We keep losing work at pools, fish farms and small water plants because all our butterfly valves are worked by hand. These customers want one that is light enough to hang in plastic pipe, with an electric actuator on top, delivered as one unit. It's a wafer valve for cold water and mild chemicals: DN65 PN10, four 18 mm holes on a 145 mm circle, 46 mm between the pipe flanges, 10 bar working and 15 bar on test. The stem must stay in when somebody takes the actuator off. We'll sell the actuator alone too, so give it an ISO 5211 F07 base with M8 threads and a 14 mm square shaft standing out of it.

The plant's cabinet puts 220 V, 50 Hz on either an "open" or a "close" wire, 55 W at most, and wants separate contacts back for fully open and fully shut. We need 50 N m, a quarter turn in 30 s, and it has to hold its place with the power off. Pump rooms get flooded, so IP67, with one M20 cable entry. People must be able to read the position from across the room. In a power cut they shut it with a 6 mm hex key, clockwise, in 25 turns at most. Keep it within 350 mm above the pipe's axis, 180 mm along the pipe and 5 kg.

We'd make 6,000 a year and I want the works cost near 110 euros. We cast, mould and machine our own parts, so tools are fine at that number. Two limits: our presses can't mould a solid plastic section of 12 mm, and assembly is by hand at benches.

The designer's answer:

**What the line and the cabinet ask**

- Pressure on the shut disc: the 69 mm bore has 3,740 mm², so 10 bar gives 3.7 kN and the test 5.6 kN. Each end of the stem carries half.
- Output power: 50 N m at 3 degrees a second is 2.6 W. A 14 W motor can therefore lose four fifths in the gears and still do the job.
- Unpowered, the drive must hold the disc.
- Worst case: a travel switch fails and the motor stalls on a stop. I estimate 110 N m there, and more if the gears run better than 27%.

**Choosing the layout**

| Choice | Taken | Rejected, and why |
|---|---|---|
| Motor | 220 V reversible capacitor motor | Low-voltage DC motor: it needs a supply and a reversing circuit in a damp box, which is more to buy and to fail. |
| Holding | Worm as the last stage | Spur gears and a brake: holding 50 N m through 2,710:1 takes a brake of 0.018 N m on the rotor. It is one more part to buy and wire, and adds 0.018 x 33.9 = 0.6 N m at the key. |
| Motor's place | Lying beside the output | Upright on top: its 80 mm shaft takes the height from 310 to 390 mm. |
| Hand key | On the last spur shaft: 20 turns, about 2 N m | On the worm: 10 turns but 4 N m. On the first double gear's shaft: 98 turns. |
| Valve body | PVC | Cast iron: five times the density at the same sections, which breaks the 5 kg limit. |
| Mounting | Open bracket and coupling | Face to face: the stem stands 27 mm proud and the actuator's square 20 mm, so the shafts collide. |

**From 1,350 rpm to half a turn a minute**

The stages are 10:69, then 11:54 through a 43-tooth idler, 16:32, and a one-start worm on 40 teeth. Together they give 2,710:1, so a stroke takes 30 s. The motor's 0.1 N m gives 73 N m at an estimated 27% efficiency, and still 50 at 19%.

The worm is 15 mm on its pitch line at module 1.25, so its lead angle is 4.8 degrees. It locks while friction stays above about 0.08. At 50 N m the wheel's 25 mm radius puts 50 / 0.025 = 2 kN of thrust on the worm, so it runs in angular-contact bearings. The wheel is throated, which gives contact along lines. It needs only a 126 degree sector, forged in one piece with the output shaft and the stop lug.

The frameless stator is shrunk into the housing, which saves a motor shell and leads heat straight out.

**When a switch fails**

Two M8 screws meet the lug 3 degrees past the switch points, 10.5 mm off the axis. At stall each sees 110 / 0.0105 = 10.5 kN. On the shut stop the worm's 4.4 kN pushes the same way, and the upper output bush takes 10.5 x 11/34.3 + 4.4 x 21.5/34.3 = 6.1 kN sideways. The deck that holds it is therefore 4 mm thick, with a flared boss.

**Carrying torque and pressure to the disc**

- Bracket: 4 mm steel with 20 mm legs, 81 mm apart between centres. Each leg takes 50 / 0.081 = 617 N. Over half its 51 mm height that bends it to 59 MPa.
- Stem: tempered stainless, 800 MPa. Its 11 mm square sees at most 191 MPa of shear at 50 N m, reckoned on the inscribed circle.
- Disc: a 14 mm square runs through the whole hub, because PVC needs the length. The flats bear at about 20 MPa.
- Top flange: cored from above, since 12 mm can't be moulded solid.

**Keeping water out**

The liner seals the disc and both pipe flanges; O-rings on the stem and its bushes back it up. The actuator has gaskets under three covers and O-rings at the dome, the output and the hand shaft. The gear cover reaches 61 mm past its last screws at the motor. A flat gasket would be poorly pressed there, so this one has a moulded bead.

**Pieces and how they are made**

| Pieces | Material | Process and what it asks |
|---|---|---|
| Housing, three covers, deck, end shield | A380 | Die cast; draft, cored posts, stock on milled faces |
| Valve body, disc | PVC | Injection moulded; ribs for solid sections, bores finished afterwards |
| Dome; mask and indicator | PC; ABS | Injection moulded without slides |
| Liner; gear gasket and port cap | EPDM; NBR | Compression moulded |
| Top and terminal gaskets | NBR | Die cut from sheet |
| Cluster gears, cams | Sintered steel | Pressed to shape, which avoids cutting two gears on one blank |
| Idler, drive gear | C45 | Turned, hobbed, hardened |
| Worm, rotor shaft, hand shaft | 42CrMo4 | Turned; worm and rotor seats ground |
| Wheel and output shaft | Phosphor bronze | Forged, turned, teeth milled |
| Gear pins | C45 | Turned, hardened, ground |
| Stem | Stainless 420 | Turned; squares milled in line |
| Stem bushes, plug | Acetal | Turned from rod |
| Bracket | S355 | Stamped and bent in one progressive die |
| Coupling, cam shaft | 11SMnPb30 | Turned; coupling broached |

Bought: motor kit, bearings, bushes, seals, switches, capacitor, heater, terminal strip, gland and fasteners.

**Switches, signals and wires**

Four cams press four microswitches. Two cut the motor; two report the ends, 4 degrees earlier, so trimming a travel cam doesn't lose the signal. The travel cams are uppermost, within a key's reach. A heater works against condensation.

The harness is crimped on the bench and pushed onto the switch tabs. A clip holds it away from the cams, and no wire crosses a moving joint. A wall on the deck turns the fitter's seven cores into the terminal box.

**Assembly and service**

1. Shrink in the stator; fit the rotor, end shield and the worm's rear bearing.
2. Lower the wheel and screw the worm in through its throat. Its 12.2 mm collars pass the 12.5 mm throat. A 14 mm anvil in an M16 rear port backs the bearing's inner ring while the worm is pressed home.
3. Fit the deck, gears and gear cover, then cams, switches and wiring.
4. Build the valve: liner, disc, upper bushes and circlip, stem from below, lower bush, plug and circlip.
5. Bolt bracket and actuator on with both shut. Trim cams and stops, then close the covers.

**Check against the brief**

- 50 N m: to be tested; it depends on the gear efficiency. The wheel's bronze flanks bear about 600 MPa, and their life is still to be worked out.
- 30 s: met at 1,350 rpm.
- 55 W: met at the rated load, with nothing to spare. 220 V x 0.25 A is 55 VA, and the heater runs only when the motor is off.
- Holds unpowered: to be tested, with vibration.
- 10 and 15 bar: to be tested. If the liner leaks on test, the bottom plug pushes with 570 N on a PVC groove flank, at 16 MPa.
- Four 18 mm holes on 145 mm, 46 mm between flanges, F07 base with M8 on 70 mm, 14 mm square, M20 entry: met.
- Mild chemicals: not shown. PVC, EPDM and, if the liner leaks, the 420 stem and acetal bushes must be checked against a list of media from the buyer.
- Stem stays in: met. The circlip holds the upper bushes, and they stop the stem's thick middle after a rise of 14 mm at most.
- End contacts: missed as drawn. They close 4 degrees, or 1.3 s, before each end, so a valve that jams there still reports the end. The signals must move to the ends, or the buyer agree to the lead; we have yet to ask.
- IP67: to be tested, above all round the motor.
- Position from across the room: to be tested. The indicator under the 60 mm dome is moulded red for shut; two of its quarters still have to be painted yellow for open.
- Hand key: met, 20 turns, clockwise to shut.
- 350 mm above the pipe: met, 309.5. 180 mm along it: met, 162.5.
- 5 kg: 4.4 by estimate; to be weighed.
- 110 euros: not costed; made and bought parts, tools and bench time must be added up before release. The plain motor and switches, sintered gears, castings and one-die bracket serve it.

Weak spots: there is no slip clutch. A jammed disc at stall puts 110 N m into the stem, about 400 MPa in its 11.2 mm O-ring groove, which may twist it, and 193 MPa in the actuator's bronze square. On the shut stop, the deck's two dowel holes would bear 6,100 / (2 x 4 x 4) = 191 MPa if the screws' grip gave no help, more than A380 likes. The drive needs a torque limiter, which relieves both, or else a stronger stem, a stronger metal for the output shaft and larger deck dowels; a stall test follows. The bracket, coupling, stop nuts and screw plug are zinc-plated steel, and will be the first to rust in pool air; they must change to stainless or get a heavier coating.

design.py (build123d, millimetres) builds the pieces and their assembly, and ends with product, the parts list, where each made piece names the folder of its shop programs. Part 1 of 4:

FILE: design.py
"""Electric quarter-turn actuator (220 V, 50 N m, 30 s) on a DN65 PVC wafer butterfly valve, shut."""

import math
from functools import cache

from build123d import *


# ---------------------------------------------------------------- heights
BORE_Z = 90  # pipe axis over the flat that the valve stands on
NECK = 118  # pipe axis to the valve's top flange
BRACKET_H = 51
BASE_Z = -46  # the actuator's mounting face; its sizes start on the output axis, level with the motor
FLANGE_Z = BORE_Z + NECK
ACTUATOR_Z = FLANGE_Z + BRACKET_H - BASE_Z
TRAVEL = 90

# ---------------------------------------------------------------- fits and standards
PITCH = {2: 0.4, 2.5: 0.45, 3: 0.5, 4: 0.7, 6: 1, 8: 1.25, 16: 1.5, 20: 1.5}
CLEAR = {3: 3.4, 4: 4.5, 6: 6.6, 8: 9}
RUN = 0.05  # play of a running shaft
SLIP = 0.03  # play of a spigot, a cam or a small pin
PLASTIC_PLAY = 0.1  # in and round the acetal bushes
TIGHT, SHRINK = 0.04, 0.08  # interference of the rotor on its shaft and a receptacle on its tab, and of the stator in the housing
BOND = 0.12  # play of a bonded seat
SEAT = 0.005  # k5 seat of a ball bearing
LEAD = 0.5  # lead-in chamfer
DRILL_POINT = 140
REAM_STOCK, REAM_SHORT = 0.2, 0.6
STOCK = 0.5  # on the machined faces of die castings
WALL = 2.5
GASKET_T, GASKET_GAP, GASKET_LAND = 1, 0.8, 4
BEAD_D, BEAD_INSET = 1.4, 2.2  # a round bead runs along the gear gasket, and stands out of both its faces
SPOT_D, SPOT_DEPTH = 8.5, 0.5  # bare seats under the cover screws, which earth the covers through toothed washers
BLEND_R = 1.2  # on the edges of the covers' notches
F05, F07 = 50, 70  # ISO 5211 bolt circles

# ---------------------------------------------------------------- gear train
MOTOR = (52, 0)  # y, z of each shaft that runs along x
HAND = (-20.5, 0)
FAST_M, MOTOR_TEETH, FIRST_TEETH = 0.5, 10, 69
SPUR_M, FIRST_PINION, IDLER_TEETH, SECOND_TEETH = 0.8, 11, 43, 54
SECOND_PINION, DRIVE_TEETH = 16, 32
SHIFT, LAST_SHIFT = 0.4, 0.2
PRESSURE_ANGLE, BACKLASH, PINION_BACKLASH = 20, 0.06, 0.02
WORM_M, WORM_D, WHEEL_TEETH, WHEEL_W, WORM_BACKLASH = 1.25, 15, 40, 12, 0.12
WHEEL_THICKER = 0.1  # the bronze teeth gain what the steel thread gives up
WORM_LEAD = math.pi * WORM_M
LEAD_ANGLE = math.degrees(math.atan(WORM_M / WORM_D))  # 4.8 degrees: the worm locks itself, so there is no brake
WHEEL_R = WORM_M * WHEEL_TEETH / 2
WORM_CENTRES = WHEEL_R + WORM_D / 2
WORM = (-WORM_CENTRES, -15)
IDLER_ANGLE = 13
MOTOR_RPM = 1350
INNER_PLANE, OUTER_PLANE = (-42, -37.5), (-50, -44)  # x of the first wheel's faces, and of the second's
IDLER_W, DRIVE_GEAR_X, LAST_PINION_END, GEAR_MOUTH = 5, (-42.5, -36.5), -36, 9
PIN_D, PIN_L, PIN_X = 4, 20, -54
SMALL_BUSH, IDLER_BUSH, HAND_BUSH, PORT_BUSH = (4, 8, 4), (4, 8, 6), (5, 9, 5), (12, 14, 6)  # bore, outside, length
DOWEL_D, DOWEL_L, DOWEL_IN = 4, 10, 6
PRESS_D = 3.97  # an undersize reamer for the dowels


def polar(radius, angle, centre=(0, 0)):
    return centre[0] + radius * math.cos(math.radians(angle)), centre[1] + radius * math.sin(math.radians(angle))


def heading(a, b):
    return math.degrees(math.atan2(b[1] - a[1], b[0] - a[0]))


def square_of(circle):
    """The four bolts of an ISO 5211 flange."""
    return [polar(circle / 2, 45 + 90 * k) for k in range(4)]


def between(a, from_a, b, from_b):
    """The shaft that stands at these distances from two others."""
    span = math.dist(a, b)
    return polar(from_a, heading(a, b) - math.degrees(math.acos((from_a**2 + span**2 - from_b**2) / (2 * from_a * span))), a)


IDLER = polar(SPUR_M * (IDLER_TEETH + SECOND_TEETH) / 2, IDLER_ANGLE, HAND)
FIRST = between(IDLER, SPUR_M * (FIRST_PINION + IDLER_TEETH) / 2, MOTOR, FAST_M * (MOTOR_TEETH + FIRST_TEETH) / 2)

# ---------------------------------------------------------------- housing
HALF_W, HALF_H, BARREL_R, BARREL_BLEND, EDGE_R = 41.5, 38.5, 36, 38, 4
PARTING_X = EDGE_R - HALF_W
GEAR_FACE, TERMINAL_FACE, TOP_FACE = -44, -59, 41
GEAR_END_Y, GEAR_END_R, GEAR_CORNER_R = -56.5, 52, 10
TOP_Y, TOP_CORNER_R = (TERMINAL_FACE, 40), 6
BASE_W, BASE_R, BASE_RIM, BASE_BOSS_R = 68, 9, 3, 7.5
GEAR_SCREWS = [(y, z) for y in (-35.5, 27) for z in (-33, 33)]
TOP_SCREWS = [(x, y) for x in (-36, 36) for y in (-53.5, 34.5)]
TERMINAL_SCREWS = [(x, z) for x in (-33, 33) for z in (-30.5, 30.5)]
GEAR_DOWELS = [(-2, 27), (4, -27)]
GEAR_FLOOR, GEAR_LAND, BOSS_X, IDLER_POST_R = -33, 5, -35.7, 3.4
ROOM_X, ROOM_Y, TUB_Y, ROOM_FLOOR, BARREL_WALL_R = (-30, 38.5), (-47, 35), 19.2, -35.5, 34.5
PARTITION_Y, TERMINAL_LAND = -49, 4.5
WINDOWS_X, WINDOW_Z = [(-28.5, -12), (23.5, 36)], (11, 32)  # in the partition: one for the harness, one for the fitter's cores
LEAD_WINDOW_X, LEAD_WINDOW_Y, LEAD_WINDOW_Z = (-20, -9), (14, 28), 11  # the motor's leads come through here
DECK_Z, DECK_T, DECK_FLARE, GLAND_ROOM = 7, 4, 2, 1  # plate and flared boss bear the stalled drive on a stop
DECK_SEAT = (ROOM_X[0] + 0.7, ROOM_X[1] - 0.7), (ROOM_Y[0] + 0.7, TUB_Y - 1.3)  # the deck's posts are milled level inside this
DECK_SCREWS, DECK_DOWELS = [(-24.5, 13), (32.5, 9.5), (-24.5, -41)], [(-24.5, -32.5), (32.5, -10.5)]
POST_R, WORM_BOSS_X, WORM_BOSS_R = 4, (-21, 23.3), 16.5
SHIELD_SCREWS = [(22.5, 24), (17, -24)]
SHIELD_DOWEL = polar(35.3, heading(MOTOR, SHIELD_SCREWS[1]), MOTOR)  # it clocks the end shield
GLAND_AT, GLAND_D, GLAND_BOSS_R, GLAND_FACE = (-35.5, 21), 20, 13.5, 44.5  # M20 x 1.5 cable entry
ANVIL_PORT_D, ANVIL_BOSS_R, ANVIL_BOSS_EDGE = 16, 11.5, 1.5  # M16 x 1.5 for a DIN 908 plug: an anvil reaches the worm's rear inner ring through it
GUIDE_AT, GUIDE_R, GUIDE_T, GUIDE_Z = (35, -39), 11.5, 2, 30  # a wall on the deck turns the cores from the gland into the terminal box
STOP_D, STOP_Y, STOP_Z, STOP_FACE, STOP_L = 8, 10.5, -25.5, 43, 40
STRIP_Y, STRIP_Z, STRIP_SCREW_AT, EARTH, EARTH_PAD_R = -53, 5, 20, (0, -29), 4.5  # the strip stands upright
STRIP_SCREWS = [(0, STRIP_Z + side * STRIP_SCREW_AT) for side in (-1, 1)]
CORE_R, CORE_DEPTH = 2.7, 9  # pockets that core out the posts from the rear and from the gear chamber
REAR_CORES = [[(-20.5, -26), (-28, -31), (-22.5, -30.5)], [(22.5, -30.5), (29, -30.5), (22, -20)], [(-14.5, -14.5), (-15.5, -3.8)], [(14.5, -14.5), (15.5, -3.8)]]
FRONT_CORES = [[(15, -7.5), (15, -16.5), (17, -15.5)], [(13.5, -30.3), (16.5, -30.3)]]
BASE_CORES = [  # x, y and the z that each reaches from below
    ((-30.5, -24), (-45.5, -34.8), -25), ((25.5, 37), (-45.5, -34.8), -25), ((-37, -28), (-48, -43), -31.5),
    ((34.6, 38.4), (-17.5, -8), -31.5), ((34.6, 38.4), (8, 17.5), -31.5), ((-30.5, 37), (34.8, 40.5), -25)]
BOLT_CORE_DEPTH = 22  # the pins that core the two F07 bosses under the motor stop short of the end shield's dowel
CAPACITOR_Z, CAPACITOR_SCREW, CAPACITOR_REST_X = 31, (23, 25.5), -4

# ---------------------------------------------------------------- motor, worm and output
STATOR_D, STATOR_BORE, STACK_X, WINDING_D, WINDING_BORE, WINDING_L, AIR_GAP = 62, 34, (-10, 20), 56, 36, 11, 0.25
ROTOR_BEARING, WORM_BEARING = (8, 22, 7), (10, 26, 8)  # 608, and 7000 angular contact for the worm's 2 kN of thrust
STATOR_SLOTS, SLOT_D, CAGE_D, CAGE_L = 16, 6, (20, 32), 4
ROTOR_FRONT_X, MOTOR_FLOOR, WAVE_H, ROTOR_SHAFT_D, ROTOR_SHOULDER_D, ROTOR_BOSS_R = -30, 38.5, 1.2, 10, 11.5, 14.5
ROTOR_REAR_X = MOTOR_FLOOR - WAVE_H - ROTOR_BEARING[2]
PINION_X, PINION_NECK_D = (-42.5, -37), 4.1
SHIELD_T, SHIELD_RIM, SHIELD_EAR_R, SHIELD_HOLE = 3, 5, 4.5, 16
WORM_SPAN, WORM_L, WORM_COLLAR_D, WORM_COLLAR_L, WORM_NECK_D, SHIM_T = 23.5, 26, 12.2, 3.5, 11.2, 0.5
DRIVE_SEAT_D, DRIVE_FLAT = 8, 3.2
WORM_CLIP, PLUG_CLIP = (1.2, 27.2, 1.3), (1, 23, 1.1)  # DIN 472, 26 and 22: thickness, and the groove's diameter and width
HAND_SEAT_D, HAND_FLAT, HAND_END, HAND_SEAL_X, SOCKET_AF, SOCKET_L = 7, 2.8, -62.5, -58.7, 6, 7
JOURNAL_D, JOURNAL_BUSH_D, JOURNAL_BUSH_L, JOURNAL_FLANGE_D, JOURNAL_WALL = 20, 23, 11.5, 30, 1.5
LUG_R, LUG_FACE, LUG_Z, END_PLAY = 17, 10.5, -30, 0.3
THRUST_Z, THRUST_SPOT_D = LUG_Z - JOURNAL_WALL, 32  # the lower bush's flange sits on a spot face, which sets the wheel's throat level with the worm
BUSH_RELIEF = 0.5  # under that bush, so that it seats on its flange
JOURNAL_FLOOR = LUG_Z - JOURNAL_BUSH_L - BUSH_RELIEF
OVERRUN = 3  # degrees from a switch's trip to its stop; the rotor coasts through 1.5 at most
WHEEL_Z = (WORM[1] - WHEEL_W / 2, WORM[1] + WHEEL_W / 2)
SECTOR, SECTOR_FILLET = (166.5, 292.5), 4  # it starts and ends in a tooth gap
OUTPUT_TOP, OUTPUT_SEAL_Z, OUTPUT_SHOULDER, OUTPUT_END, OUTPUT_SQUARE = 4, -43.7, -49, -66, 14  # ISO 5211 square 14
OUTPUT_RING, HAND_RING, DOME_RING = (17, 1.8), (9.5, 1.5), (62, 1.5)  # O-rings: bore, cord
OUTPUT_SEAL_D, OUTPUT_GROOVE = 20.2, (17.2, 1.8)  # the bore below the bush clears the shaft, and only the O-ring touches it
HAND_SEAL_D, HAND_GROOVE = 12.2, (9.7, 1.5)  # likewise in front of the hand shaft's bush
GROOVE_FACTOR = 4 / 3

# ---------------------------------------------------------------- covers
GEAR_COVER_X, GEAR_FLANGE_X, PANEL_X = GEAR_FACE - GASKET_GAP, -48.5, -62
PANEL_R, PANEL_END_Y, PANEL_WAIST_Y, PANEL_TIP_Y, PANEL_NOSE_R, PANEL_SLOPE, PANEL_EDGE, PANEL_ROOT = 26, -18.5, 28, 72, 17, 19, 4, 2
BAND_W, BAND_H, ARROW_R, ARROW_W, ARROW_SPANS = 23, 0.5, 17.5, 1.6, [(112, 50), (225, 310)]
COVER_BOSS_X = OUTER_PLANE[0] - 0.4
PORT_X, PORT_RECESS_D, PORT_RECESS = -63, 17, 2
CAP_D, CAP_T, CAP_TAB_D, CAP_TAB_AT, CAP_TAB_ANGLE, CAP_LIP = 23, 2.5, 11, 16, 138, 2
CAP_SLEEVE = (3.2, 4, 2)  # the screw tightens on this, and squeezes the tab by a fifth
CAP_SCREW = polar(CAP_TAB_AT, CAP_TAB_ANGLE, HAND)
TOP_COVER_Z, TOP_SEAT_Z, TOP_Z, TOP_SLOPE, TOP_STEP, TOP_EDGE, TOP_WALL = TOP_FACE + GASKET_GAP, 45, 66, 10, 0.5, 3, 3
TOP_NOTCH_R, TOP_HOLE_D = 4.8, 50
TERMINAL_COVER_Y, TERMINAL_SEAT_Y, TERMINAL_END_Y = TERMINAL_FACE - GASKET_GAP, -65, -74.5
TERMINAL_HALF_H, TERMINAL_CORNER_R, TERMINAL_EDGE, TERMINAL_SLOPE, TERMINAL_NOTCH_R = 38, 6, 5, 6, 5.5

# ---------------------------------------------------------------- indicator and switches
DOME_R, DOME_CENTRE_Z, DOME_WALL, DOME_FLANGE_R, DOME_FLANGE_T, DOME_EAR_R = 30, 64.5, 2, 34, 3, 4.2
DOME_SCREWS = square_of(75)
MASK_R, MASK_WALL, MASK_FOOT_R, MASK_FOOT_T, MASK_FLAT, MASK_WINDOW, MASK_CROWN_R = 27.6, 1.5, 29.4, 1.5, 28.3, 88, 9
PEG_D, PEG_L, PEG_AT = 2.4, 2, 27.6  # two pegs key the mask, and with it the dome, to the top cover
BALL_R, BALL_WALL, BALL_SKIRT, BALL_HUB_D, BALL_HUB_Z = 22.5, 1.8, 3, 11.6, 73
CAM_SHAFT_D, CAM_SHAFT_Z, CAM_SHAFT_FLAT, CAM_SHAFT_IN, CAM_COLLAR_D = 8, (-7.5, 82.5), 3, 12, 10
CAM_R, CAM_NOSE_R, CAM_NOSE_AT = 7, 4.5, 6.7  # 4.2 of lift
# Degrees: a cam trips its switch 1.4 mm short of its crest, which covers the switch's 1.2 mm of tolerance; the signal cams trip earlier, by more than the travel cams' trim.
SHUT_SHORT, OPEN_SHORT, SIGNAL_LEAD = 28, 25, 4
SWITCH_L, SWITCH_H, SWITCH_T, SWITCH_HOLES = 27.8, 15.9, 10.3, [(-11.1, 5.15), (11.1, -5.15)]  # V3 microswitch
CAM_H = SWITCH_T  # the cams stand on each other, level with their switches
SWITCH_TAB_W, SWITCH_TAB_T, PLUNGER_X = 4.8, 0.5, 6.3
SWITCH_HINGE, LEVER_L, LEVER_TILT, LEVER_SWING, ROLLER_D, ROLLER_UP = (-11.5, 8.2), 25, 6.9, 6.8, 4.8, 3.6
SWITCH_AT, SWITCH_Z, SWITCH_TABS, SWITCH_TAB_L = (-12.9, -25.5), 12, {"NC": 4.5, "NO": -1.5, "COM": -11.2}, 8
SWITCH_SCREWS = [(SWITCH_AT[0] + x, SWITCH_AT[1] + y) for x, y in SWITCH_HOLES]
HEATER_AT, HEATER_HOLES = (-18, -1), [(-6.2, 5.65), (6.2, -5.65)]
HEATER_SCREWS = [(HEATER_AT[0] + x, HEATER_AT[1] + y) for x, y in HEATER_HOLES]
STRIP_POLES, STRIP_PITCH, STRIP_W, STRIP_H, STRIP_TUBE_Z, STRIP_POLE_H = 7, 8, 16.5, 13, 3.4, 6.4
STRIP_TUBE_D, STRIP_BORE, STRIP_CLAMP_Y = 4.4, 2.8, 4.2
CAPACITOR_L, CAPACITOR_T, CAPACITOR_H, CAPACITOR_EAR, CAPACITOR_FOOT = 37, 13, 23, 24.5, 2.5
CUTOUT_ANGLE, CUTOUT_X, CUTOUT_W, CUTOUT_R = 150, (-20.5, -15.5), 8, (26.5, 29.5)  # sunk into the front end of the winding
HEATER_L, HEATER_W, HEATER_H, HEATER_FOOT, HEATER_CORE_D, HEATER_LUG = 15.5, 8.5, 8, 1.6, 5.5, 12
WIRE_D, CORE_D, WIRE_BEND = 1.5, 2.2, 3.2  # the harness is 0.5 mm2 ETFE, the fitter's cores 0.75 mm2 PVC; bends in diameters
HARNESS_CLIP, HARNESS_CLIP_Z = (21.5, -1), 13
SET_SCREW_L, STUD_L = 3, 49

# ---------------------------------------------------------------- standard parts
PAN_HEAD = {2: (4, 1.6), 2.5: (5, 2.1), 3: (5.6, 2.4), 4: (8, 3.1)}  # ISO 7045
HEXAGON, BOLT_HEAD, NUT_H = {3: 5.5, 6: 10, 8: 13}, {6: 4, 8: 5.3}, {3: 2.4, 6: 5.2}  # ISO 4017, ISO 4032
LOCK_NUT_H, LOCK_NUT_CROWN = 7, (9.4, 8)  # ISO 7040 M6
SEAL_NUT_H, SEAL_NUT_RING = 8.5, (11, 2)
SCREW_PLUG_L, SCREW_PLUG_COLLAR, SCREW_PLUG_SOCKET = 12, (21, 3), (8, 7.5)  # DIN 908 M16 x 1.5
SEALING_RING = (16.2, 20, 1.5)  # DIN 7603 A 16 x 20
SPRING_WASHER = (4.1, 7.6, 0.9)  # DIN 127 B M4
TOOTHED_WASHER, WASHER_TEETH = (4.3, 8, 0.5), 8  # DIN 6797 A M4
WASHER, WASHER_T = (6.4, 12), 1.6  # ISO 7089 M6
INNER_RING_D = {ROTOR_BEARING: 12.5, WORM_BEARING: 15.1}
WAVE_D, WAVE_T, SHIM_BORE = (17.8, 21.6), 0.3, 19
CLIP_SHAPE, CLIP_HOLE = {WORM_CLIP: (4.7, 2.8, 5.3), PLUG_CLIP: (4.2, 2.5, 5.1)}, 2  # lug, back and gap
GLAND_AF, GLAND_H, GLAND_HEX, GLAND_NECK_D, GLAND_SEAL_D, GLAND_BORE, GLAND_THREAD_L, GLAND_RING = 25, 27, 6.5, 21.2, 17.2, 13, 8, 1
TAG_D, TAG_T, TAG_NECK, TAG_BARREL_D, TAG_SLEEVE_D, TAG_SLEEVE_L = 8, 0.75, 7, 3.3, 4.3, 10
PUSH_ON_L, PUSH_ON_GRIP, PUSH_ON_W, PUSH_ON_T, PUSH_ON_BARREL = 15.5, 6.5, 7, 3.6, (3.2, 4.2)  # DIN 46245, for 4.8 x 0.5 tabs
P_CLIP_D, P_CLIP_W, P_CLIP_T, P_CLIP_SCREW, P_CLIP_END = 5, 10, 1.2, 10.5, 15.5

# ---------------------------------------------------------------- bracket and coupling
BRACKET_T, BRACKET_BEND_R, BRACKET_FOOT_R, BRACKET_HOLE_D = 4, 4, 37.5, 32
LEG_W, LEG_Y, WING_W, WING_Y, WING_R = 20, 42.5, 68, (16, 34), 4
COUPLING_D, COUPLING_GAP, SQUARE_PLAY, PILOT_OVER, CHIP_ROOM_D, CHIP_ROOM = 28, 0.5, 0.1, 0.4, 20.5, 4

# ---------------------------------------------------------------- valve: DN65 wafer, PN10 bolt circle, 46 between faces
RING_R, RIM_T, RIM_HALF, WEB_HALF, RIB_T, RIB_SPREAD = 92.5, 5.5, 17.5, 1.75, 4, 19.5
HUB_R, HUB_HALF, BODY_BORE_R, SEAT_WALL_R, SEAT_HALF = 60, 21.5, 42, 47, 17
PIPE_CIRCLE, PIPE_HOLE = 145, 18
NECK_HALF, NECK_WALL, STEM_BOSS_R = 41, 5, 15.5
FLANGE_D, FLANGE_FLAT, FLANGE_T, FLANGE_CHAMFER = 102, 42, 12, 1.5
FLANGE_RIM, FLANGE_SLOT, FLANGE_POCKET = 6.3, 2.2, 8.5
FACE_HALF, LINER_R, SEAT_R, MOUTH_R, LINER_PAD, LINER_RINGS = 23, 55, 34.5, 35.5, 32.5, (42, 46.5, 51)
DISC_SQUEEZE, DISC_ROOT, DISC_RIM, DISC_HUB_D, DISC_HUB_L, DISC_WAIST_D = 1, 6.8, 4.8, 27, 11, 25.5
DISC_RIBS, DISC_RIB_PITCH, DISC_RIB_T = 6, 9, 3.6  # on the far face, they bear the line pressure
STEM_D, STEM_BAR, STEM_DRIVE, STEM_SQUARE, STEM_PROUD = 14, 18, 14, 11, 27  # ISO 5211 square 11
STEM_BUSH_D, STEM_BUSH_L, STEM_BUSH_GROOVE_AT, PLUG_L, PLUG_IN = 22, 35, 5, 7, 3
STEM_RING, BUSH_RING, STEM_GROOVES = (11.2, 1.8), (19, 1.8), (-62, 64, 100)
RAMP_ANGLE, RAMP_BLEND = 20, 1  # ISO 3601-2 lead-ins for the bushes' O-rings, at each mouth and behind each circlip groove
RAMP_L = (PLUG_CLIP[1] - STEM_BUSH_D) / 2 / math.tan(math.radians(RAMP_ANGLE))
STEM_Z = (PLUG_IN + PLUG_L - BORE_Z, NECK + STEM_PROUD)
STEM_CLIP_Z = NECK - PLUG_IN  # a circlip over the upper bushes keeps them and the stem in, as EN 593 asks
STEM_BUSHES = (STEM_Z[0], STEM_CLIP_Z - 2 * STEM_BUSH_L, STEM_CLIP_Z - STEM_BUSH_L)
CENTRE_HOLE_D = 3
STEM_SLOT_W, STEM_SLOT_DEPTH = 2, 1  # across the stem's end, in line with the disc

UP, DOWN, FRONT, REAR, END = (0, 0, 1), (0, 0, -1), (-1, 0, 0), (1, 0, 0), (0, -1, 0)
ON_FLOOR = (Align.CENTER, Align.CENTER, Align.MIN)
HANGING = (Align.CENTER, Align.CENTER, Align.MAX)


# ================================================================ shapes that many pieces share
def at_x(x):
    """A sketch plane across x: its axes are y and z."""
    return Plane.YZ.offset(x)


def at_y(y):
    """A sketch plane across y: its axes are x and z, and it faces -y."""
    return Plane.XZ.offset(-y)


def at_z(z):
    return Plane.XY.offset(z)


def facing(way, points):
    return [Plane(point, z_dir=way).location for point in points]


def panel(xs, ys, radius):
    with BuildSketch() as outline:
        with Locations((sum(xs) / 2, sum(ys) / 2)):
            RectangleRounded(abs(xs[1] - xs[0]), abs(ys[1] - ys[0]), radius)
    return outline.sketch


def disc(radius, centre=(0, 0)):
    with BuildSketch() as outline:
        with Locations(centre):
            Circle(radius)
    return outline.sketch


def belt(*circles):
    """The outline of a belt laid anticlockwise round (centre, radius) circles."""
    pairs = list(zip(circles, circles[1:] + circles[:1]))
    ways = [heading(a, b) - math.degrees(math.acos((ra - rb) / math.dist(a, b))) for (a, ra), (b, rb) in pairs]
    with BuildSketch() as outline:
        with BuildLine():
            for k, ((a, ra), (b, rb)) in enumerate(pairs):
                CenterArc(a, ra, ways[k - 1], (ways[k] - ways[k - 1]) % 360)
                Line(polar(ra, ways[k], a), polar(rb, ways[k], b))
        make_face()
    return outline.sketch


def corner(screw, radius, middle=(0, 0)):
    """The room round a corner screw, open toward both sides of the corner."""
    ways = [math.copysign(1, s - m) for s, m in zip(screw, middle)]
    return panel(*[(s - way * radius, s + way * 4 * radius) for s, way in zip(screw, ways)], radius)


def drafted(plane, outline, depth, angle, edge=0):
    """An outline drawn out of its plane with draft, its far edge rounded; a negative depth goes behind the plane."""
    face = outline.face()
    with BuildPart() as body:
        extrude(face if face.normal_at().Z > 0 else -face, amount=abs(depth), taper=angle)
        if edge:
            fillet(body.faces().sort_by(Axis.Z)[-1].edges(), edge)
    return plane * (body.part if depth > 0 else body.part.mirror(Plane.XY))


def creases(part):
    """The edges at which a part's faces meet at an angle."""
    faces = [(face, face.edges()) for face in part.faces()]
    normals = {edge: [face.normal_at(edge @ 0.5) for face, edges in faces if edge in edges] for edge in part.edges()}
    return [edge for edge, sides in normals.items() if sides[0].get_angle(sides[-1]) > 5]


def turned(*points, axis=Axis.Z):
    """A body of revolution from (radius, height) points."""
    with BuildPart() as body:
        with BuildSketch(Plane.XZ if axis == Axis.Z else Plane.XY):
            Polygon(*points, align=None)
        revolve(axis=axis)
    return body.part


def bore(*steps, lead=LEAD, point=False):
    """What tools take out below z = 0: (diameter, depth) steps, a chamfer at the mouth, and the drill's point."""
    mouth = steps[0][0] / 2
    outline, top = [(0, 0), (mouth + lead, 0)] if lead else [(0, 0)], lead
    for d, depth in steps:
        outline += [(d / 2, -top), (d / 2, -depth)]
        top = depth
    return turned(*outline, (0, -top - point * steps[-1][0] / 2 / math.tan(math.radians(DRILL_POINT / 2))))


def tap_steps(d, depth):
    return (d, depth), (round(d - PITCH[d], 2), round(depth + 1.5 * PITCH[d] + 0.1, 1))


def ream_steps(d, depth):
    return (d, depth), (round(d - REAM_STOCK, 1), depth + REAM_SHORT)


def machined(holes):
    """The metal that a list of (kind, diameter, depth, way out, mouths) takes away."""
    tools = []
    for kind, d, depth, way, mouths in holes:
        drilled = {"tap": tap_steps, "ream": ream_steps}.get(kind)
        tool = bore(*(drilled(d, depth) if drilled else [(d, depth)]), lead={"ream": 0.3, "bore": LEAD}.get(kind, 0), point=bool(drilled))
        tools += [place * tool for place in facing(way, mouths)]
    return tools


def groove_faces(ring, z):
    return z - ring[1] * GROOVE_FACTOR / 2, z + ring[1] * GROOVE_FACTOR / 2


def groove(ring, z, outside):
    """An O-ring groove round a shaft."""
    low, high = groove_faces(ring, z)
    return turned((ring[0] / 2, low), (outside, low), (outside, high), (ring[0] / 2, high))


def flatted(d, flat):
    with BuildSketch() as outline:
        Circle(d / 2)
        with Locations((flat + d / 2, 0)):
            Rectangle(d, d, mode=Mode.SUBTRACT)
    return outline.sketch


def flank(module, teeth, shift, backlash):
    """(radius, half the tooth's angle) from root to tip of an involute tooth."""
    alpha, pitch = math.radians(PRESSURE_ANGLE), module * teeth / 2
    base, root, tip = pitch * math.cos(alpha), pitch - module * (1.25 - shift), pitch + module * (1 + shift)
    half = (module * (math.pi / 2 + 2 * shift * math.tan(alpha)) - backlash) / (2 * pitch) + math.tan(alpha) - alpha
    radii = [root] * (root < base) + [max(base, root) + (tip - max(base, root)) * k / 4 for k in range(5)]
    rolls = [math.acos(min(base / r, 1)) for r in radii]
    return [(r, math.degrees(half - math.tan(a) + a)) for r, a in zip(radii, rolls)]


def gear(module, teeth, shift=0, backlash=BACKLASH):
    """A spur gear's outline, with a tooth on +x."""
    side, step = flank(module, teeth, shift, backlash), 360 / teeth
    (root, foot), (tip, crest) = side[0], side[-1]
    with BuildLine() as tooth:
        for way in (-1, 1):
            points = [polar(r, way * a) for r, a in side]
            if len(points) > 5:
                Line(*points[:2])
            Spline(*points[-5:])
        CenterArc((0, 0), tip, -crest, 2 * crest)
        CenterArc((0, 0), root, foot, step - 2 * foot)
    with BuildSketch() as outline:
        make_face([edge.rotate(Axis.Z, k * step) for k in range(teeth) for edge in tooth.edges()])
    return outline.sketch


# ================================================================ housing
def body_outline(start):
    """The housing seen along the motor: a box that runs out into the motor's barrel."""
    lean = math.degrees(math.acos((HALF_H - BARREL_R) / (MOTOR[0] - BARREL_BLEND)))
    blend = (BARREL_BLEND, 0)
    with BuildSketch() as outline:
        with BuildLine():
            CenterArc(MOTOR, BARREL_R, -lean, 2 * lean)
            for side in (-1, 1):
                Line(polar(BARREL_R, side * lean, MOTOR), polar(HALF_H, side * lean, blend))
                CenterArc(blend, HALF_H, side * lean, side * (90 - lean))
            Polyline((BARREL_BLEND, HALF_H), (start, HALF_H), (start, -HALF_H), (BARREL_BLEND, -HALF_H))
        make_face()
    return outline.sketch


def round_ended(outline, inset):
    """Closes an outline toward the terminal box with the gear chamber's flat arc."""
    centre = GEAR_END_Y + GEAR_END_R
    with BuildSketch() as keep:
        add(disc(GEAR_END_R - inset, (centre, 0)))
        with Locations((centre, 0)):
            Rectangle(4 * GEAR_END_R, 2 * (GEAR_END_R - inset), align=(Align.MIN, Align.CENTER))
    with BuildSketch() as shape:
        add(outline)
        add(keep.sketch, mode=Mode.INTERSECT)
        fillet([v for v in shape.vertices() if v.X < centre and abs(v.Y) > 1], GEAR_CORNER_R - inset)
    return shape.sketch


@cache
def gear_outline():
    return round_ended(body_outline(GEAR_END_Y - EDGE_R), 0)


def gear_opening():
    return round_ended(belt(((GEAR_END_Y, 0), HALF_H - GEAR_LAND), ((BARREL_BLEND - 8, 0), HALF_H - GEAR_LAND)), GEAR_LAND)


def top_outline(inset=0, radius=TOP_CORNER_R):
    return panel((inset - HALF_W, HALF_W - inset), (TOP_Y[0] + inset, TOP_Y[1] - inset), radius)


def terminal_outline(inset=0, radius=TERMINAL_CORNER_R):
    return panel((inset - HALF_W, HALF_W - inset), (inset - TERMINAL_HALF_H, TERMINAL_HALF_H - inset), radius)


def along_x(radius, centre, xs):
    with BuildPart() as body:
        with BuildSketch(at_x(xs[0])):
            add(disc(radius, centre))
        extrude(amount=xs[1] - xs[0])
    return body.part


def post(outline, top, foot=ROOM_FLOOR - 1, angle=1, edge=0):
    """A boss that stands on the floor of a room: the outline is that of its top."""
    with BuildSketch() as root:
        add(outline)
        offset(amount=(top - foot) * math.tan(math.radians(angle)))
    return drafted(at_z(foot), root.sketch, top - foot, angle, edge)


@cache
def housing_skin():
    """The outside as cast, with stock on the faces that are milled."""
    past = TERMINAL_FACE - 3 * EDGE_R
    with BuildPart() as skin:
        add(drafted(at_x(PARTING_X), body_outline(past), HALF_W - PARTING_X, 0.6, EDGE_R))
        with BuildSketch(at_y(past)):  # the front of the terminal end
            add(panel((-HALF_W, HALF_W), (-HALF_H, HALF_H), EDGE_R))
            split(bisect_by=Plane.YZ.offset(PARTING_X), keep=Keep.BOTTOM)
        extrude(amount=past)
        add(drafted(at_x(PARTING_X), gear_outline(), GEAR_FACE - STOCK - PARTING_X, 1))
        seat = panel((0.05 - HALF_W, HALF_W - 0.05), (TOP_Y[0] - 2 * STOCK, TOP_Y[1] + 0.2), TOP_CORNER_R)  # for the top cover
        add(drafted(at_z(HALF_H - EDGE_R - 1), seat, TOP_FACE + STOCK - HALF_H + EDGE_R + 1, 1.5))
        split(bisect_by=at_y(TERMINAL_FACE - STOCK), keep=Keep.BOTTOM)
        add(drafted(at_z(1.5 - HALF_H), panel((-BASE_W / 2, BASE_W / 2), (-BASE_W / 2, BASE_W / 2), BASE_R), BASE_Z - STOCK + HALF_H - 1.5, 2))
        add(drafted(at_x(HALF_W - 1), disc(GLAND_BOSS_R, GLAND_AT), GLAND_FACE + STOCK + 1 - HALF_W, 3))
        add(drafted(at_x(HALF_W - 1), disc(ANVIL_BOSS_R, WORM), GLAND_FACE + STOCK + 1 - HALF_W, 3, ANVIL_BOSS_EDGE))
        add(drafted(at_x(HALF_W - 1), belt(((-STOP_Y, STOP_Z), 7), ((STOP_Y, STOP_Z), 7)), STOP_FACE + STOCK + 1 - HALF_W, 3))
        for centres in REAR_CORES:
            add(drafted(at_x(HALF_W + STOCK), belt(*[(centre, CORE_R) for centre in centres]), -CORE_DEPTH, 2, 1), mode=Mode.SUBTRACT)
    return skin.part


@cache
def switch_room():
    """The worm chamber and the switch chamber over it, open to the top."""
    top = TOP_FACE + STOCK
    front, rear, end = ROOM_X[0] - 2 * POST_R, ROOM_X[1] + 2 * POST_R, ROOM_Y[0] - 2 * POST_R
    with BuildPart() as room:
        add(drafted(at_z(top), panel(ROOM_X, ROOM_Y, POST_R), DECK_Z - top, 1))
        add(along_x(BARREL_WALL_R, MOTOR, (front, rear)), mode=Mode.SUBTRACT)
        add(drafted(at_z(top), panel(ROOM_X, (ROOM_Y[0], TUB_Y), POST_R), ROOM_FLOOR - top, 1, 1.5))
        add(drafted(at_z(top), panel(LEAD_WINDOW_X, LEAD_WINDOW_Y, 2.5), LEAD_WINDOW_Z - top, 1))
        add(drafted(at_z(top), panel((GASKET_LAND - HALF_W, 0), (ROOM_Y[0] + 0.5, TOP_SCREWS[-1][1] - 6), POST_R), -5.3, 3, 1))  # over the gear chamber
        add(drafted(at_z(top), panel((GASKET_LAND - HALF_W + 0.5, 0), (ROOM_Y[0] + 1, ROOM_Y[0] + 5), 1.5), -10.5, 2))
        bosses = [post(corner(TOP_SCREWS[-1], POST_R + 0.5), top + 1, DECK_Z)]
        bosses.append(post(panel((front - POST_R, WORM_BOSS_X[0]), (end, HAND[0] + 5.3), POST_R + 2), DECK_Z + STOCK))  # worm bearing, hand shaft bush
        bosses.append(along_x(WORM_BOSS_R, WORM, (WORM_BOSS_X[1] + 0.3, rear)))
        bosses.append(post(panel((WORM_BOSS_X[1], rear), (end, WORM[0] + WORM_BOSS_R + 0.3), 0.5), WORM[1]))
        bosses.append(post(panel((front, DECK_SCREWS[0][0] + POST_R), (DECK_SCREWS[0][1] - POST_R, TUB_Y + 2 * POST_R), POST_R), DECK_Z + STOCK))
        for side in (-1, 1):  # the stop screws run through the feet of the deck's rear posts
            x, y = DECK_SCREWS[1]
            bosses.append(post(panel((x - POST_R, rear), (side * (y - POST_R - 0.5), side * (TUB_Y + 1)), POST_R), DECK_Z + STOCK))
        bosses.append(post(panel((front, DECK_SCREWS[0][0] + 1.5), (SHIELD_SCREWS[0][0] - POST_R, ROOM_Y[1] + POST_R), 2), SHIELD_SCREWS[0][1] + POST_R, DECK_Z - 1))
        bosses += [post(disc(BASE_BOSS_R - 0.5, bolt), STOP_Z + 1) for bolt in square_of(F07) if bolt[1] < 0]
        bosses.append(post(disc(JOURNAL_FLANGE_D / 2 + 0.5), THRUST_Z + STOCK, angle=3, edge=0.5))
        bosses.append(post(panel((CAPACITOR_SCREW[0] - POST_R, CAPACITOR_SCREW[0] + POST_R), (CAPACITOR_SCREW[1] - POST_R, ROOM_Y[1] + POST_R), POST_R - 0.5), CAPACITOR_Z, DECK_Z))
        bosses.append(post(panel((CAPACITOR_REST_X - 1.2, CAPACITOR_REST_X + 1.2), (TUB_Y + 2, ROOM_Y[1] + POST_R), 1), CAPACITOR_Z, DECK_Z))
        for boss in bosses:
            add(boss, mode=Mode.SUBTRACT)
    return room.part


@cache
def gear_room():
    """The spur chamber and the motor's pocket, open to the front."""
    face = GEAR_FACE - STOCK
    lean = math.tan(math.radians(0.5))
    with BuildPart() as chamber:
        add(drafted(at_x(face), gear_opening(), GEAR_FLOOR - face, 2, 1))
        tall = [belt(((y, z), 4.4), ((y + (9 if y > 0 < z else -2), z + math.copysign(2, z)), 4.4)) for y, z in GEAR_SCREWS]
        tall += [belt(((y, z), 4.8), ((y, z + math.copysign(8, z)), 2.8)) for y, z in GEAR_DOWELS]
        for outline in *tall, disc(IDLER_POST_R + 0.4, IDLER):
            add(drafted(at_x(GEAR_FLOOR + 1), outline, face - GEAR_FLOOR - 2, 2), mode=Mode.SUBTRACT)
        for outline in disc(WORM_BOSS_R + 1, WORM), disc(HAND_BUSH[1] / 2 + 3, HAND):
            add(drafted(at_x(GEAR_FLOOR + 1), outline, BOSS_X - GEAR_FLOOR - 1, 3), mode=Mode.SUBTRACT)
        for centres in FRONT_CORES:
            add(drafted(at_x(GEAR_FLOOR - 1.5), belt(*[(centre, CORE_R) for centre in centres]), CORE_DEPTH + 1.5, 2, 1))
        add(drafted(at_x(BOSS_X), disc(3.3, HAND), 12, 1.5))
        add(drafted(at_x(face), belt(*[(polar(STATOR_D / 2 - 1.7, angle, MOTOR), 3) for angle in (102, 117)]), MOTOR_FLOOR - 1 - face, 0.5))  # relief under the top cover's seat
        mouth, seat = STATOR_D / 2 - 0.3, ROTOR_BEARING[1] / 2 - 0.3
        core = turned((0, face), (mouth, face), (mouth - lean * (MOTOR_FLOOR - face), MOTOR_FLOOR - 1), (mouth - 1 - lean * (MOTOR_FLOOR - face), MOTOR_FLOOR),
                      (ROTOR_BOSS_R + 1, MOTOR_FLOOR), (ROTOR_BOSS_R + 0.3, MOTOR_FLOOR - 1), (ROTOR_BOSS_R, ROTOR_REAR_X), (seat, ROTOR_REAR_X), (seat - 0.15, MOTOR_FLOOR), (0, MOTOR_FLOOR))
        add(Pos(0, *MOTOR) * Plane.YZ.location * core)
    return chamber.part


@cache
def worm_core():
    mouth, shoulder = WORM_BEARING[1] / 2 - 0.3, WORM_SPAN + WORM_BEARING[2] + SHIM_T
    end = mouth - (shoulder - BOSS_X) * math.tan(math.radians(0.55))
    return Pos(0, *WORM) * Plane.YZ.location * turned((0, BOSS_X), (mouth, BOSS_X), (end, shoulder), (end - 2, shoulder), (end - 2.3, MOTOR_FLOOR), (0, MOTOR_FLOOR))


@cache
def terminal_room():
    face = TERMINAL_FACE - STOCK
    half_w, half_h = HALF_W - TERMINAL_LAND, TERMINAL_HALF_H - TERMINAL_LAND + 1
    with BuildPart() as room:
        add(drafted(at_y(face), panel((-half_w, half_w), (-half_h, half_h), 3), -4, 2))
        add(drafted(at_y(face), panel((ROOM_X[0], half_w), (-half_h, half_h), 3), face - PARTITION_Y, 2, 1))
        for window in WINDOWS_X:
            add(drafted(at_y(face), panel(window, WINDOW_Z, 3), face - ROOM_Y[0] - POST_R - 1, 2))
        for side in (-1, 1):  # beside the gear chamber's corners
            add(drafted(at_y(face), panel((0.3 - half_w, 0), (side * 18.5, side * 27), 2), face - PARTITION_Y + 1.3, 2))
        for screw in TERMINAL_SCREWS:
            add(drafted(at_y(ROOM_Y[0] + 3), corner(screw, 5), ROOM_Y[0] + 4 - face, 2), mode=Mode.SUBTRACT)
        for outline in *[disc(4, screw) for screw in STRIP_SCREWS], belt(*[(screw, 1.5) for screw in STRIP_SCREWS]):
            add(drafted(at_y(PARTITION_Y + 1), outline, PARTITION_Y + 1 - STRIP_Y, 3), mode=Mode.SUBTRACT)
        add(drafted(at_y(PARTITION_Y + 1), disc(EARTH_PAD_R, EARTH), PARTITION_Y + 1 - STRIP_Y + STOCK, 3), mode=Mode.SUBTRACT)
    return room.part


@cache
def base_room():
    """The pockets that core out the mounting pad, and the corner between the worm chamber and the barrel."""
    face, inner = BASE_Z - STOCK, BASE_W / 2 - BASE_RIM - 0.3
    with BuildSketch() as pockets:
        Rectangle(2 * inner, 2 * inner)
        Circle(JOURNAL_FLANGE_D / 2, mode=Mode.SUBTRACT)
        with Locations(*square_of(F07)):
            Circle(BASE_BOSS_R, mode=Mode.SUBTRACT)
        for angle in (45, 135):
            Rectangle(3 * BASE_W, BASE_RIM, rotation=angle, mode=Mode.SUBTRACT)
        fillet(pockets.vertices(), 1.5)
    with BuildPart() as room:
        add(drafted(at_z(face), panel((-17, 17), (TUB_Y + 2, inner - 0.3), 2), -face + WORM[1], 1.5))
        for xs, ys, top in BASE_CORES:
            add(drafted(at_z(face), panel(xs, ys, 1.5), top - face, 1.5))
        for radius, centre in (BARREL_WALL_R, MOTOR), (WORM_BOSS_R, WORM):
            add(along_x(radius, centre, (-HALF_W, HALF_W)), mode=Mode.SUBTRACT)
        for pocket in pockets.faces():
            add(drafted(at_z(face), pocket, -HALF_H - face, 3))
        for bolt in square_of(F07)[:2]:
            add(drafted(at_z(face), disc(3.1, bolt), BOLT_CORE_DEPTH, 1))
        lead = OUTPUT_SEAL_D / 2 - 0.3
        add(turned((0, face), (lead, face), (lead - 0.2, JOURNAL_FLOOR), (0, JOURNAL_FLOOR)))
    return room.part


def journal_core():
    top, mouth = THRUST_Z + STOCK, JOURNAL_BUSH_D / 2 - 0.3
    return turned((0, top), (mouth, top), (mouth - 0.18, JOURNAL_FLOOR), (0, JOURNAL_FLOOR))


HOUSING_HOLES = [  # kind, diameter, depth, way out, mouths
    ("tap", 8, 14, DOWN, [(x, y, BASE_Z) for x, y in square_of(F07)]),  # ISO 5211 F07; 2.6 of wall is left under the worm's bearings
    ("tap", 4, 7.1, UP, [(x, y, TOP_FACE) for x, y in TOP_SCREWS]),
    ("tap", 4, 8.1, UP, [(x, y, DECK_Z) for x, y in DECK_SCREWS]),
    ("tap", 4, 6.6, UP, [(*CAPACITOR_SCREW, CAPACITOR_Z)]),
    ("ream", PRESS_D, DOWEL_IN, UP, [(x, y, DECK_Z) for x, y in DECK_DOWELS]),
    ("spot", THRUST_SPOT_D, STOCK, UP, [(0, 0, THRUST_Z + STOCK)]),
    ("bore", JOURNAL_BUSH_D, THRUST_Z - JOURNAL_FLOOR, UP, [(0, 0, THRUST_Z)]),
    ("bore", OUTPUT_SEAL_D, JOURNAL_FLOOR - BASE_Z + 1, UP, [(0, 0, JOURNAL_FLOOR)]),
    ("tap", 4, 8.6, FRONT, [(GEAR_FACE, y, z) for y, z in GEAR_SCREWS]),
    ("tap", 4, 8.1, FRONT, [(GEAR_FLOOR, y, z) for y, z in SHIELD_SCREWS]),
    ("ream", PRESS_D, DOWEL_IN, FRONT, [(GEAR_FACE, y, z) for y, z in GEAR_DOWELS]),
    ("ream", PRESS_D, DOWEL_L - SHIELD_T, FRONT, [(GEAR_FLOOR, *SHIELD_DOWEL)]),
    ("ream", PIN_D, PIN_X + PIN_L - GEAR_FACE, FRONT, [(GEAR_FACE, *IDLER)]),
    ("ream", HAND_BUSH[1], HAND_BUSH[2], FRONT, [(BOSS_X, *HAND)]),
    ("bore", STATOR_D - SHRINK, STACK_X[1] - GEAR_FACE, FRONT, [(GEAR_FACE, *MOTOR)]),
    ("bore", ROTOR_BEARING[1], MOTOR_FLOOR - ROTOR_REAR_X, FRONT, [(ROTOR_REAR_X, *MOTOR)]),
    ("bore", WORM_BEARING[1], WORM_SPAN + WORM_BEARING[2] + SHIM_T - BOSS_X, FRONT, [(BOSS_X, *WORM)]),
    ("tap", 4, 7.1, END, [(x, TERMINAL_FACE, z) for x, z in TERMINAL_SCREWS]),
    ("tap", 2.5, 8.5, END, [(x, STRIP_Y, z) for x, z in STRIP_SCREWS]),
    ("spot", 2 * EARTH_PAD_R + 0.5, STOCK, END, [(EARTH[0], STRIP_Y - STOCK, EARTH[1])]),
    ("tap", 4, 9.5, END, [(EARTH[0], STRIP_Y, EARTH[1])]),
    ("tap", STOP_D, 18.5, REAR, [(STOP_FACE, side * STOP_Y, STOP_Z) for side in (-1, 1)]),
    ("tap", GLAND_D, 10.7, REAR, [(GLAND_FACE, *GLAND_AT)]),
    ("tap", ANVIL_PORT_D, 9.5, REAR, [(GLAND_FACE, *WORM)]),
]
CLIP_X = -WORM_SPAN - WORM_BEARING[2]


@cache
def make_housing():
    with BuildPart() as housing:
        add(housing_skin())
        for room in switch_room(), gear_room(), worm_core(), terminal_room(), base_room(), journal_core():
            add(room, mode=Mode.SUBTRACT)
        with Locations(((GEAR_FACE + GLAND_FACE) / 2, TERMINAL_FACE, BASE_Z)):  # the five milled faces
            Box(GLAND_FACE - GEAR_FACE, 6 * HALF_W, TOP_FACE - BASE_Z, align=(Align.CENTER, Align.MIN, Align.MIN), mode=Mode.INTERSECT)
        with Locations((STOP_FACE, 0, STOP_Z)):
            Box(2 * STOCK, 4 * STOP_Y, 16, align=(Align.MIN, Align.CENTER, Align.CENTER), mode=Mode.SUBTRACT)
        with BuildSketch(at_z(DECK_Z)):
            add(panel(*DECK_SEAT, POST_R))
        extrude(amount=2 * STOCK, mode=Mode.SUBTRACT)
        add(machined(HOUSING_HOLES), mode=Mode.SUBTRACT)
        add(along_x(WORM_CLIP[1] / 2, WORM, (CLIP_X - WORM_CLIP[2], CLIP_X)), mode=Mode.SUBTRACT)
    return housing.part


# ================================================================ gear cover
def panel_outline(grow):
    """The oval panel: round at the hand port, drawn out toward the motor."""
    nose = (PANEL_TIP_Y - PANEL_NOSE_R, 0)
    reach, drop = nose[0] - PANEL_WAIST_Y, PANEL_R - PANEL_NOSE_R
    sink = (reach**2 - drop**2) / (2 * drop)
    turn = math.degrees(math.atan2(sink, reach))
    with BuildSketch() as outline:
        with BuildLine():
            CenterArc((PANEL_END_Y, 0), PANEL_R + grow, 90, 180)
            CenterArc(nose, PANEL_NOSE_R + grow, -turn, 2 * turn)
            for side in (-1, 1):
                Line((PANEL_END_Y, side * (PANEL_R + grow)), (PANEL_WAIST_Y, side * (PANEL_R + grow)))
                CenterArc((PANEL_WAIST_Y, -side * sink), sink + PANEL_R + grow, side * turn, side * (90 - turn))
        make_face()
    return outline.sketch

def arrow(tip, tail):
    """One of the two raised arrows: the upper points clockwise, to shut, and the lower the other way."""
    head = math.copysign(14, tail - tip)
    with BuildSketch() as outline:
        with BuildLine():
            for r in (ARROW_R - ARROW_W / 2, ARROW_R + ARROW_W / 2):
                CenterArc(HAND, r, tip + head, tail - tip - head)
            Line(polar(ARROW_R - ARROW_W / 2, tail, HAND), polar(ARROW_R + ARROW_W / 2, tail, HAND))
            Polyline(*[polar(ARROW_R + r * ARROW_W, tip + a * head, HAND) for r, a in ((-0.5, 1), (-1.2, 1), (-0.2, 0), (0.2, 0), (1.2, 1), (0.5, 1))])
        make_face()
    return outline.sketch


@cache
def gear_cover_skin():
    face, lean = GEAR_COVER_X + STOCK, math.tan(math.radians(PANEL_SLOPE))
    with BuildPart() as skin:
        add(drafted(at_x(GEAR_FLANGE_X), panel_outline(lean * (GEAR_FLANGE_X - PANEL_X)), PANEL_X - GEAR_FLANGE_X, PANEL_SLOPE, PANEL_EDGE))
        add(drafted(at_x(face), gear_outline(), GEAR_FLANGE_X - face, 2, 1))
        fillet(skin.faces().filter_by(Plane.YZ).sort_by(Axis.X)[1].inner_wires()[0].edges(), PANEL_ROOT)
        for screw in GEAR_SCREWS:
            add(drafted(at_x(PANEL_X), disc(5, screw), GEAR_FLANGE_X - PANEL_X, 2), mode=Mode.SUBTRACT)
        with BuildSketch(at_x(PANEL_X)):  # the flat band that carries the type's name
            add(panel_outline(-PANEL_EDGE))
            with Locations((HAND[0], 0)):
                Rectangle(2 * PANEL_TIP_Y, BAND_W, align=(Align.MIN, Align.CENTER), mode=Mode.INTERSECT)
            add([arrow(*span) for span in ARROW_SPANS])
        extrude(amount=-BAND_H)
        add(drafted(at_x(PANEL_X), cap_outline(0.3), PORT_X - PANEL_X, 5))
        add(drafted(at_x(PORT_X), disc(PORT_RECESS_D / 2, HAND), PORT_RECESS, 2), mode=Mode.SUBTRACT)
    return skin.part


@cache
def gear_cover_room():
    face, floor, lean = GEAR_COVER_X + STOCK, PANEL_X + WALL, math.tan(math.radians(PANEL_SLOPE))
    with BuildPart() as room:
        add(drafted(at_x(face), panel_outline(lean * (face - PANEL_X) - WALL - 0.2), floor - face, PANEL_SLOPE, 1.5))
        bosses = [(disc(7.5, screw), face + 1) for screw in GEAR_SCREWS] + [(disc(5, dowel), face + 1) for dowel in GEAR_DOWELS]
        bosses += [(disc(SMALL_BUSH[1] / 2 + WALL, FIRST), COVER_BOSS_X), (disc(PIN_D / 2 + WALL, IDLER), COVER_BOSS_X), (disc(PORT_BUSH[1] / 2 + 3.5, HAND), COVER_BOSS_X)]
        bosses.append((belt((HAND, 3.8), (CAP_SCREW, 3.8)), COVER_BOSS_X - 3))
        for outline, top in bosses:
            add(drafted(at_x(floor - 1), outline, top - floor + 1, 2), mode=Mode.SUBTRACT)
        add(drafted(at_x(COVER_BOSS_X), disc(SMALL_BUSH[1] / 2 - 0.7, FIRST), floor - COVER_BOSS_X, 2))
        wide, narrow, step = PORT_BUSH[1] / 2 - 0.3, HAND_SEAL_D / 2 - 0.3, COVER_BOSS_X - PORT_BUSH[2]
        core = turned((0, COVER_BOSS_X), (wide, COVER_BOSS_X), (wide - 0.15, step), (narrow, step), (narrow - 0.15, PORT_X + PORT_RECESS), (0, PORT_X + PORT_RECESS))
        add(Pos(0, *HAND) * Plane.YZ.location * core)
        for screw in GEAR_SCREWS:
            add(drafted(at_x(face), disc(CLEAR[4] / 2 + 0.1, screw), GEAR_FLANGE_X - face, 1.5))
    return room.part


GEAR_COVER_HOLES = [
    ("ream", DOWEL_D, DOWEL_L - DOWEL_IN - GASKET_GAP + 0.5, REAR, [(GEAR_COVER_X, y, z) for y, z in GEAR_DOWELS]),
    ("ream", PIN_D, COVER_BOSS_X - PIN_X + 0.5, REAR, [(COVER_BOSS_X, *IDLER)]),
    ("ream", SMALL_BUSH[1], SMALL_BUSH[2], REAR, [(COVER_BOSS_X, *FIRST)]),
    ("bore", PORT_BUSH[1], PORT_BUSH[2], REAR, [(COVER_BOSS_X, *HAND)]),
    ("bore", HAND_SEAL_D, COVER_BOSS_X - PORT_BUSH[2] - PORT_X, REAR, [(COVER_BOSS_X - PORT_BUSH[2], *HAND)]),
    ("tap", 3, 6.8, FRONT, [(PORT_X, *CAP_SCREW)]),
    ("spot", SPOT_D, SPOT_DEPTH, FRONT, [(GEAR_FLANGE_X, y, z) for y, z in GEAR_SCREWS]),
]


def make_gear_cover():
    with BuildPart() as cover:
        add(gear_cover_skin())
        add(gear_cover_room(), mode=Mode.SUBTRACT)
        split(bisect_by=at_x(GEAR_COVER_X), keep=Keep.BOTTOM)
        add(machined(GEAR_COVER_HOLES), mode=Mode.SUBTRACT)
    return cover.part


def cap_outline(grow=0):
    with BuildSketch() as outline:
        add([disc(CAP_D / 2 + grow, HAND), disc(CAP_TAB_D / 2 + grow, CAP_SCREW)])
        fillet([v for v in outline.vertices() if abs(math.dist((v.X, v.Y), HAND) - math.dist((v.X, v.Y), CAP_SCREW) - (CAP_D - CAP_TAB_D) / 2) < 1e-4], 1.5)
    return outline.sketch


def make_port_cap():
    """It plugs the hand port, and hangs by its tab when it is pulled out."""
    with BuildPart() as cap:
        add(drafted(at_x(PORT_X), cap_outline(), -CAP_T, 3, 0.8))
        with BuildSketch(at_x(PORT_X)):
            add(disc(PORT_RECESS_D / 2 + 0.2, HAND))
            add(disc(PORT_RECESS_D / 2 + 0.2 - CAP_LIP, HAND), mode=Mode.SUBTRACT)
        extrude(amount=PORT_RECESS - 0.2)
        add(along_x(CAP_SLEEVE[1] / 2, CAP_SCREW, (PORT_X - CAP_T, PORT_X)), mode=Mode.SUBTRACT)
    return cap.part


# ================================================================ top cover and terminal cover
TOP_MIDDLE = (0, sum(TOP_Y) / 2)


@cache
def top_cover_skin():
    face = TOP_COVER_Z - STOCK
    with BuildPart() as skin:
        add(drafted(at_z(TOP_SEAT_Z), top_outline(TOP_STEP, TOP_CORNER_R + 1.5), TOP_Z - TOP_SEAT_Z, TOP_SLOPE, TOP_EDGE))
        for screw in TOP_SCREWS:
            add(drafted(at_z(TOP_Z + 1), corner(screw, TOP_NOTCH_R + 0.5, TOP_MIDDLE), TOP_SEAT_Z - TOP_Z - 1, 1.5), mode=Mode.SUBTRACT)
        fillet([edge for edge in creases(skin.part) if edge.center().Z > TOP_SEAT_Z + LEAD], BLEND_R)
        add(drafted(at_z(face), top_outline(), TOP_SEAT_Z - face, 2))
        middle, half = sum(DOME_RING) / 2, DOME_RING[1] * GROOVE_FACTOR / 2
        floor = TOP_Z - 0.8 * DOME_RING[1]
        add(turned((middle - half - 0.1, TOP_Z), (middle - half, floor), (middle + half, floor), (middle + half + 0.1, TOP_Z)), mode=Mode.SUBTRACT)
    return skin.part


@cache
def top_cover_room():
    face, roof = TOP_COVER_Z - STOCK, TOP_Z - TOP_WALL
    with BuildPart() as room:
        add(drafted(at_z(face), top_outline(TOP_WALL, TOP_CORNER_R), roof - face, TOP_SLOPE - 2, 1.2))
        for screw in TOP_SCREWS:
            add(drafted(at_z(TOP_Z), corner(screw, TOP_NOTCH_R + TOP_WALL, TOP_MIDDLE), face - 1 - TOP_Z, 2), mode=Mode.SUBTRACT)
        for screw in DOME_SCREWS:
            add(drafted(at_z(TOP_Z), disc(3.6, screw), -8.3, 2), mode=Mode.SUBTRACT)
        add(drafted(at_z(roof), disc(TOP_HOLE_D / 2 + 0.15), TOP_WALL, 3))  # the cover lifts off over the indicator
        add(drafted(at_z(roof), belt(*[((side * PEG_AT, 0), PEG_D / 2 + 0.3) for side in (-1, 1)]), TOP_WALL, 3))  # notches for the mask's pegs
        for screw in TOP_SCREWS:
            add(drafted(at_z(face), disc(CLEAR[4] / 2 + 0.1, screw), TOP_SEAT_Z - face, 1.5))
    return room.part


TOP_COVER_HOLES = [("tap", 3, 5.8, UP, [(x, y, TOP_Z) for x, y in DOME_SCREWS]), ("spot", SPOT_D, SPOT_DEPTH, UP, [(x, y, TOP_SEAT_Z) for x, y in TOP_SCREWS])]


def make_top_cover():
    with BuildPart() as cover:
        add(top_cover_skin())
        add(top_cover_room(), mode=Mode.SUBTRACT)
        split(bisect_by=at_z(TOP_COVER_Z))
        add(machined(TOP_COVER_HOLES), mode=Mode.SUBTRACT)
    return cover.part


@cache
def terminal_cover_skin():
    face = TERMINAL_COVER_Y + STOCK
    with BuildPart() as skin:
        add(drafted(at_y(face), terminal_outline(), face - TERMINAL_END_Y, TERMINAL_SLOPE, TERMINAL_EDGE))
        for screw in TERMINAL_SCREWS:
            add(drafted(at_y(TERMINAL_END_Y - 1), corner(screw, TERMINAL_NOTCH_R + 0.5), TERMINAL_END_Y - 1 - TERMINAL_SEAT_Y, 3, 1), mode=Mode.SUBTRACT)
        fillet([edge for edge in creases(skin.part) if edge.center().Y < face - LEAD], BLEND_R)
    return skin.part


@cache
def terminal_cover_room():
    face = TERMINAL_COVER_Y + STOCK
    with BuildPart() as room:
        add(drafted(at_y(face), terminal_outline(WALL + 0.5, 3.5), face - TERMINAL_END_Y - WALL, TERMINAL_SLOPE, 2.5))
        for screw in TERMINAL_SCREWS:
            add(drafted(at_y(TERMINAL_END_Y), corner(screw, TERMINAL_NOTCH_R + WALL + 0.3), TERMINAL_END_Y - face - 1, 3), mode=Mode.SUBTRACT)
        for screw in TERMINAL_SCREWS:
            add(drafted(at_y(face), disc(CLEAR[4] / 2 + 0.15, screw), face - TERMINAL_SEAT_Y, 1.5))
    return room.part


TERMINAL_COVER_HOLES = [("spot", SPOT_D, SPOT_DEPTH, END, [(x, TERMINAL_SEAT_Y, z) for x, z in TERMINAL_SCREWS])]


def make_terminal_cover():
    with BuildPart() as cover:
        add(terminal_cover_skin())
        add(terminal_cover_room(), mode=Mode.SUBTRACT)
        split(bisect_by=at_y(TERMINAL_COVER_Y))
        add(machined(TERMINAL_COVER_HOLES), mode=Mode.SUBTRACT)
    return cover.part


# ================================================================ gaskets, drawn at their free thickness
def gasket(outline, opening, eyes, screws, dowels=()):
    with BuildSketch() as window:
        add(opening)
        add(eyes, mode=Mode.SUBTRACT)
    with BuildPart() as sheet:
        with BuildSketch():
            add(outline)
            add(window.sketch, mode=Mode.SUBTRACT)
            add([disc(CLEAR[4] / 2, hole) for hole in (*screws, *dowels)], mode=Mode.SUBTRACT)
        extrude(amount=GASKET_T)
    return sheet.part
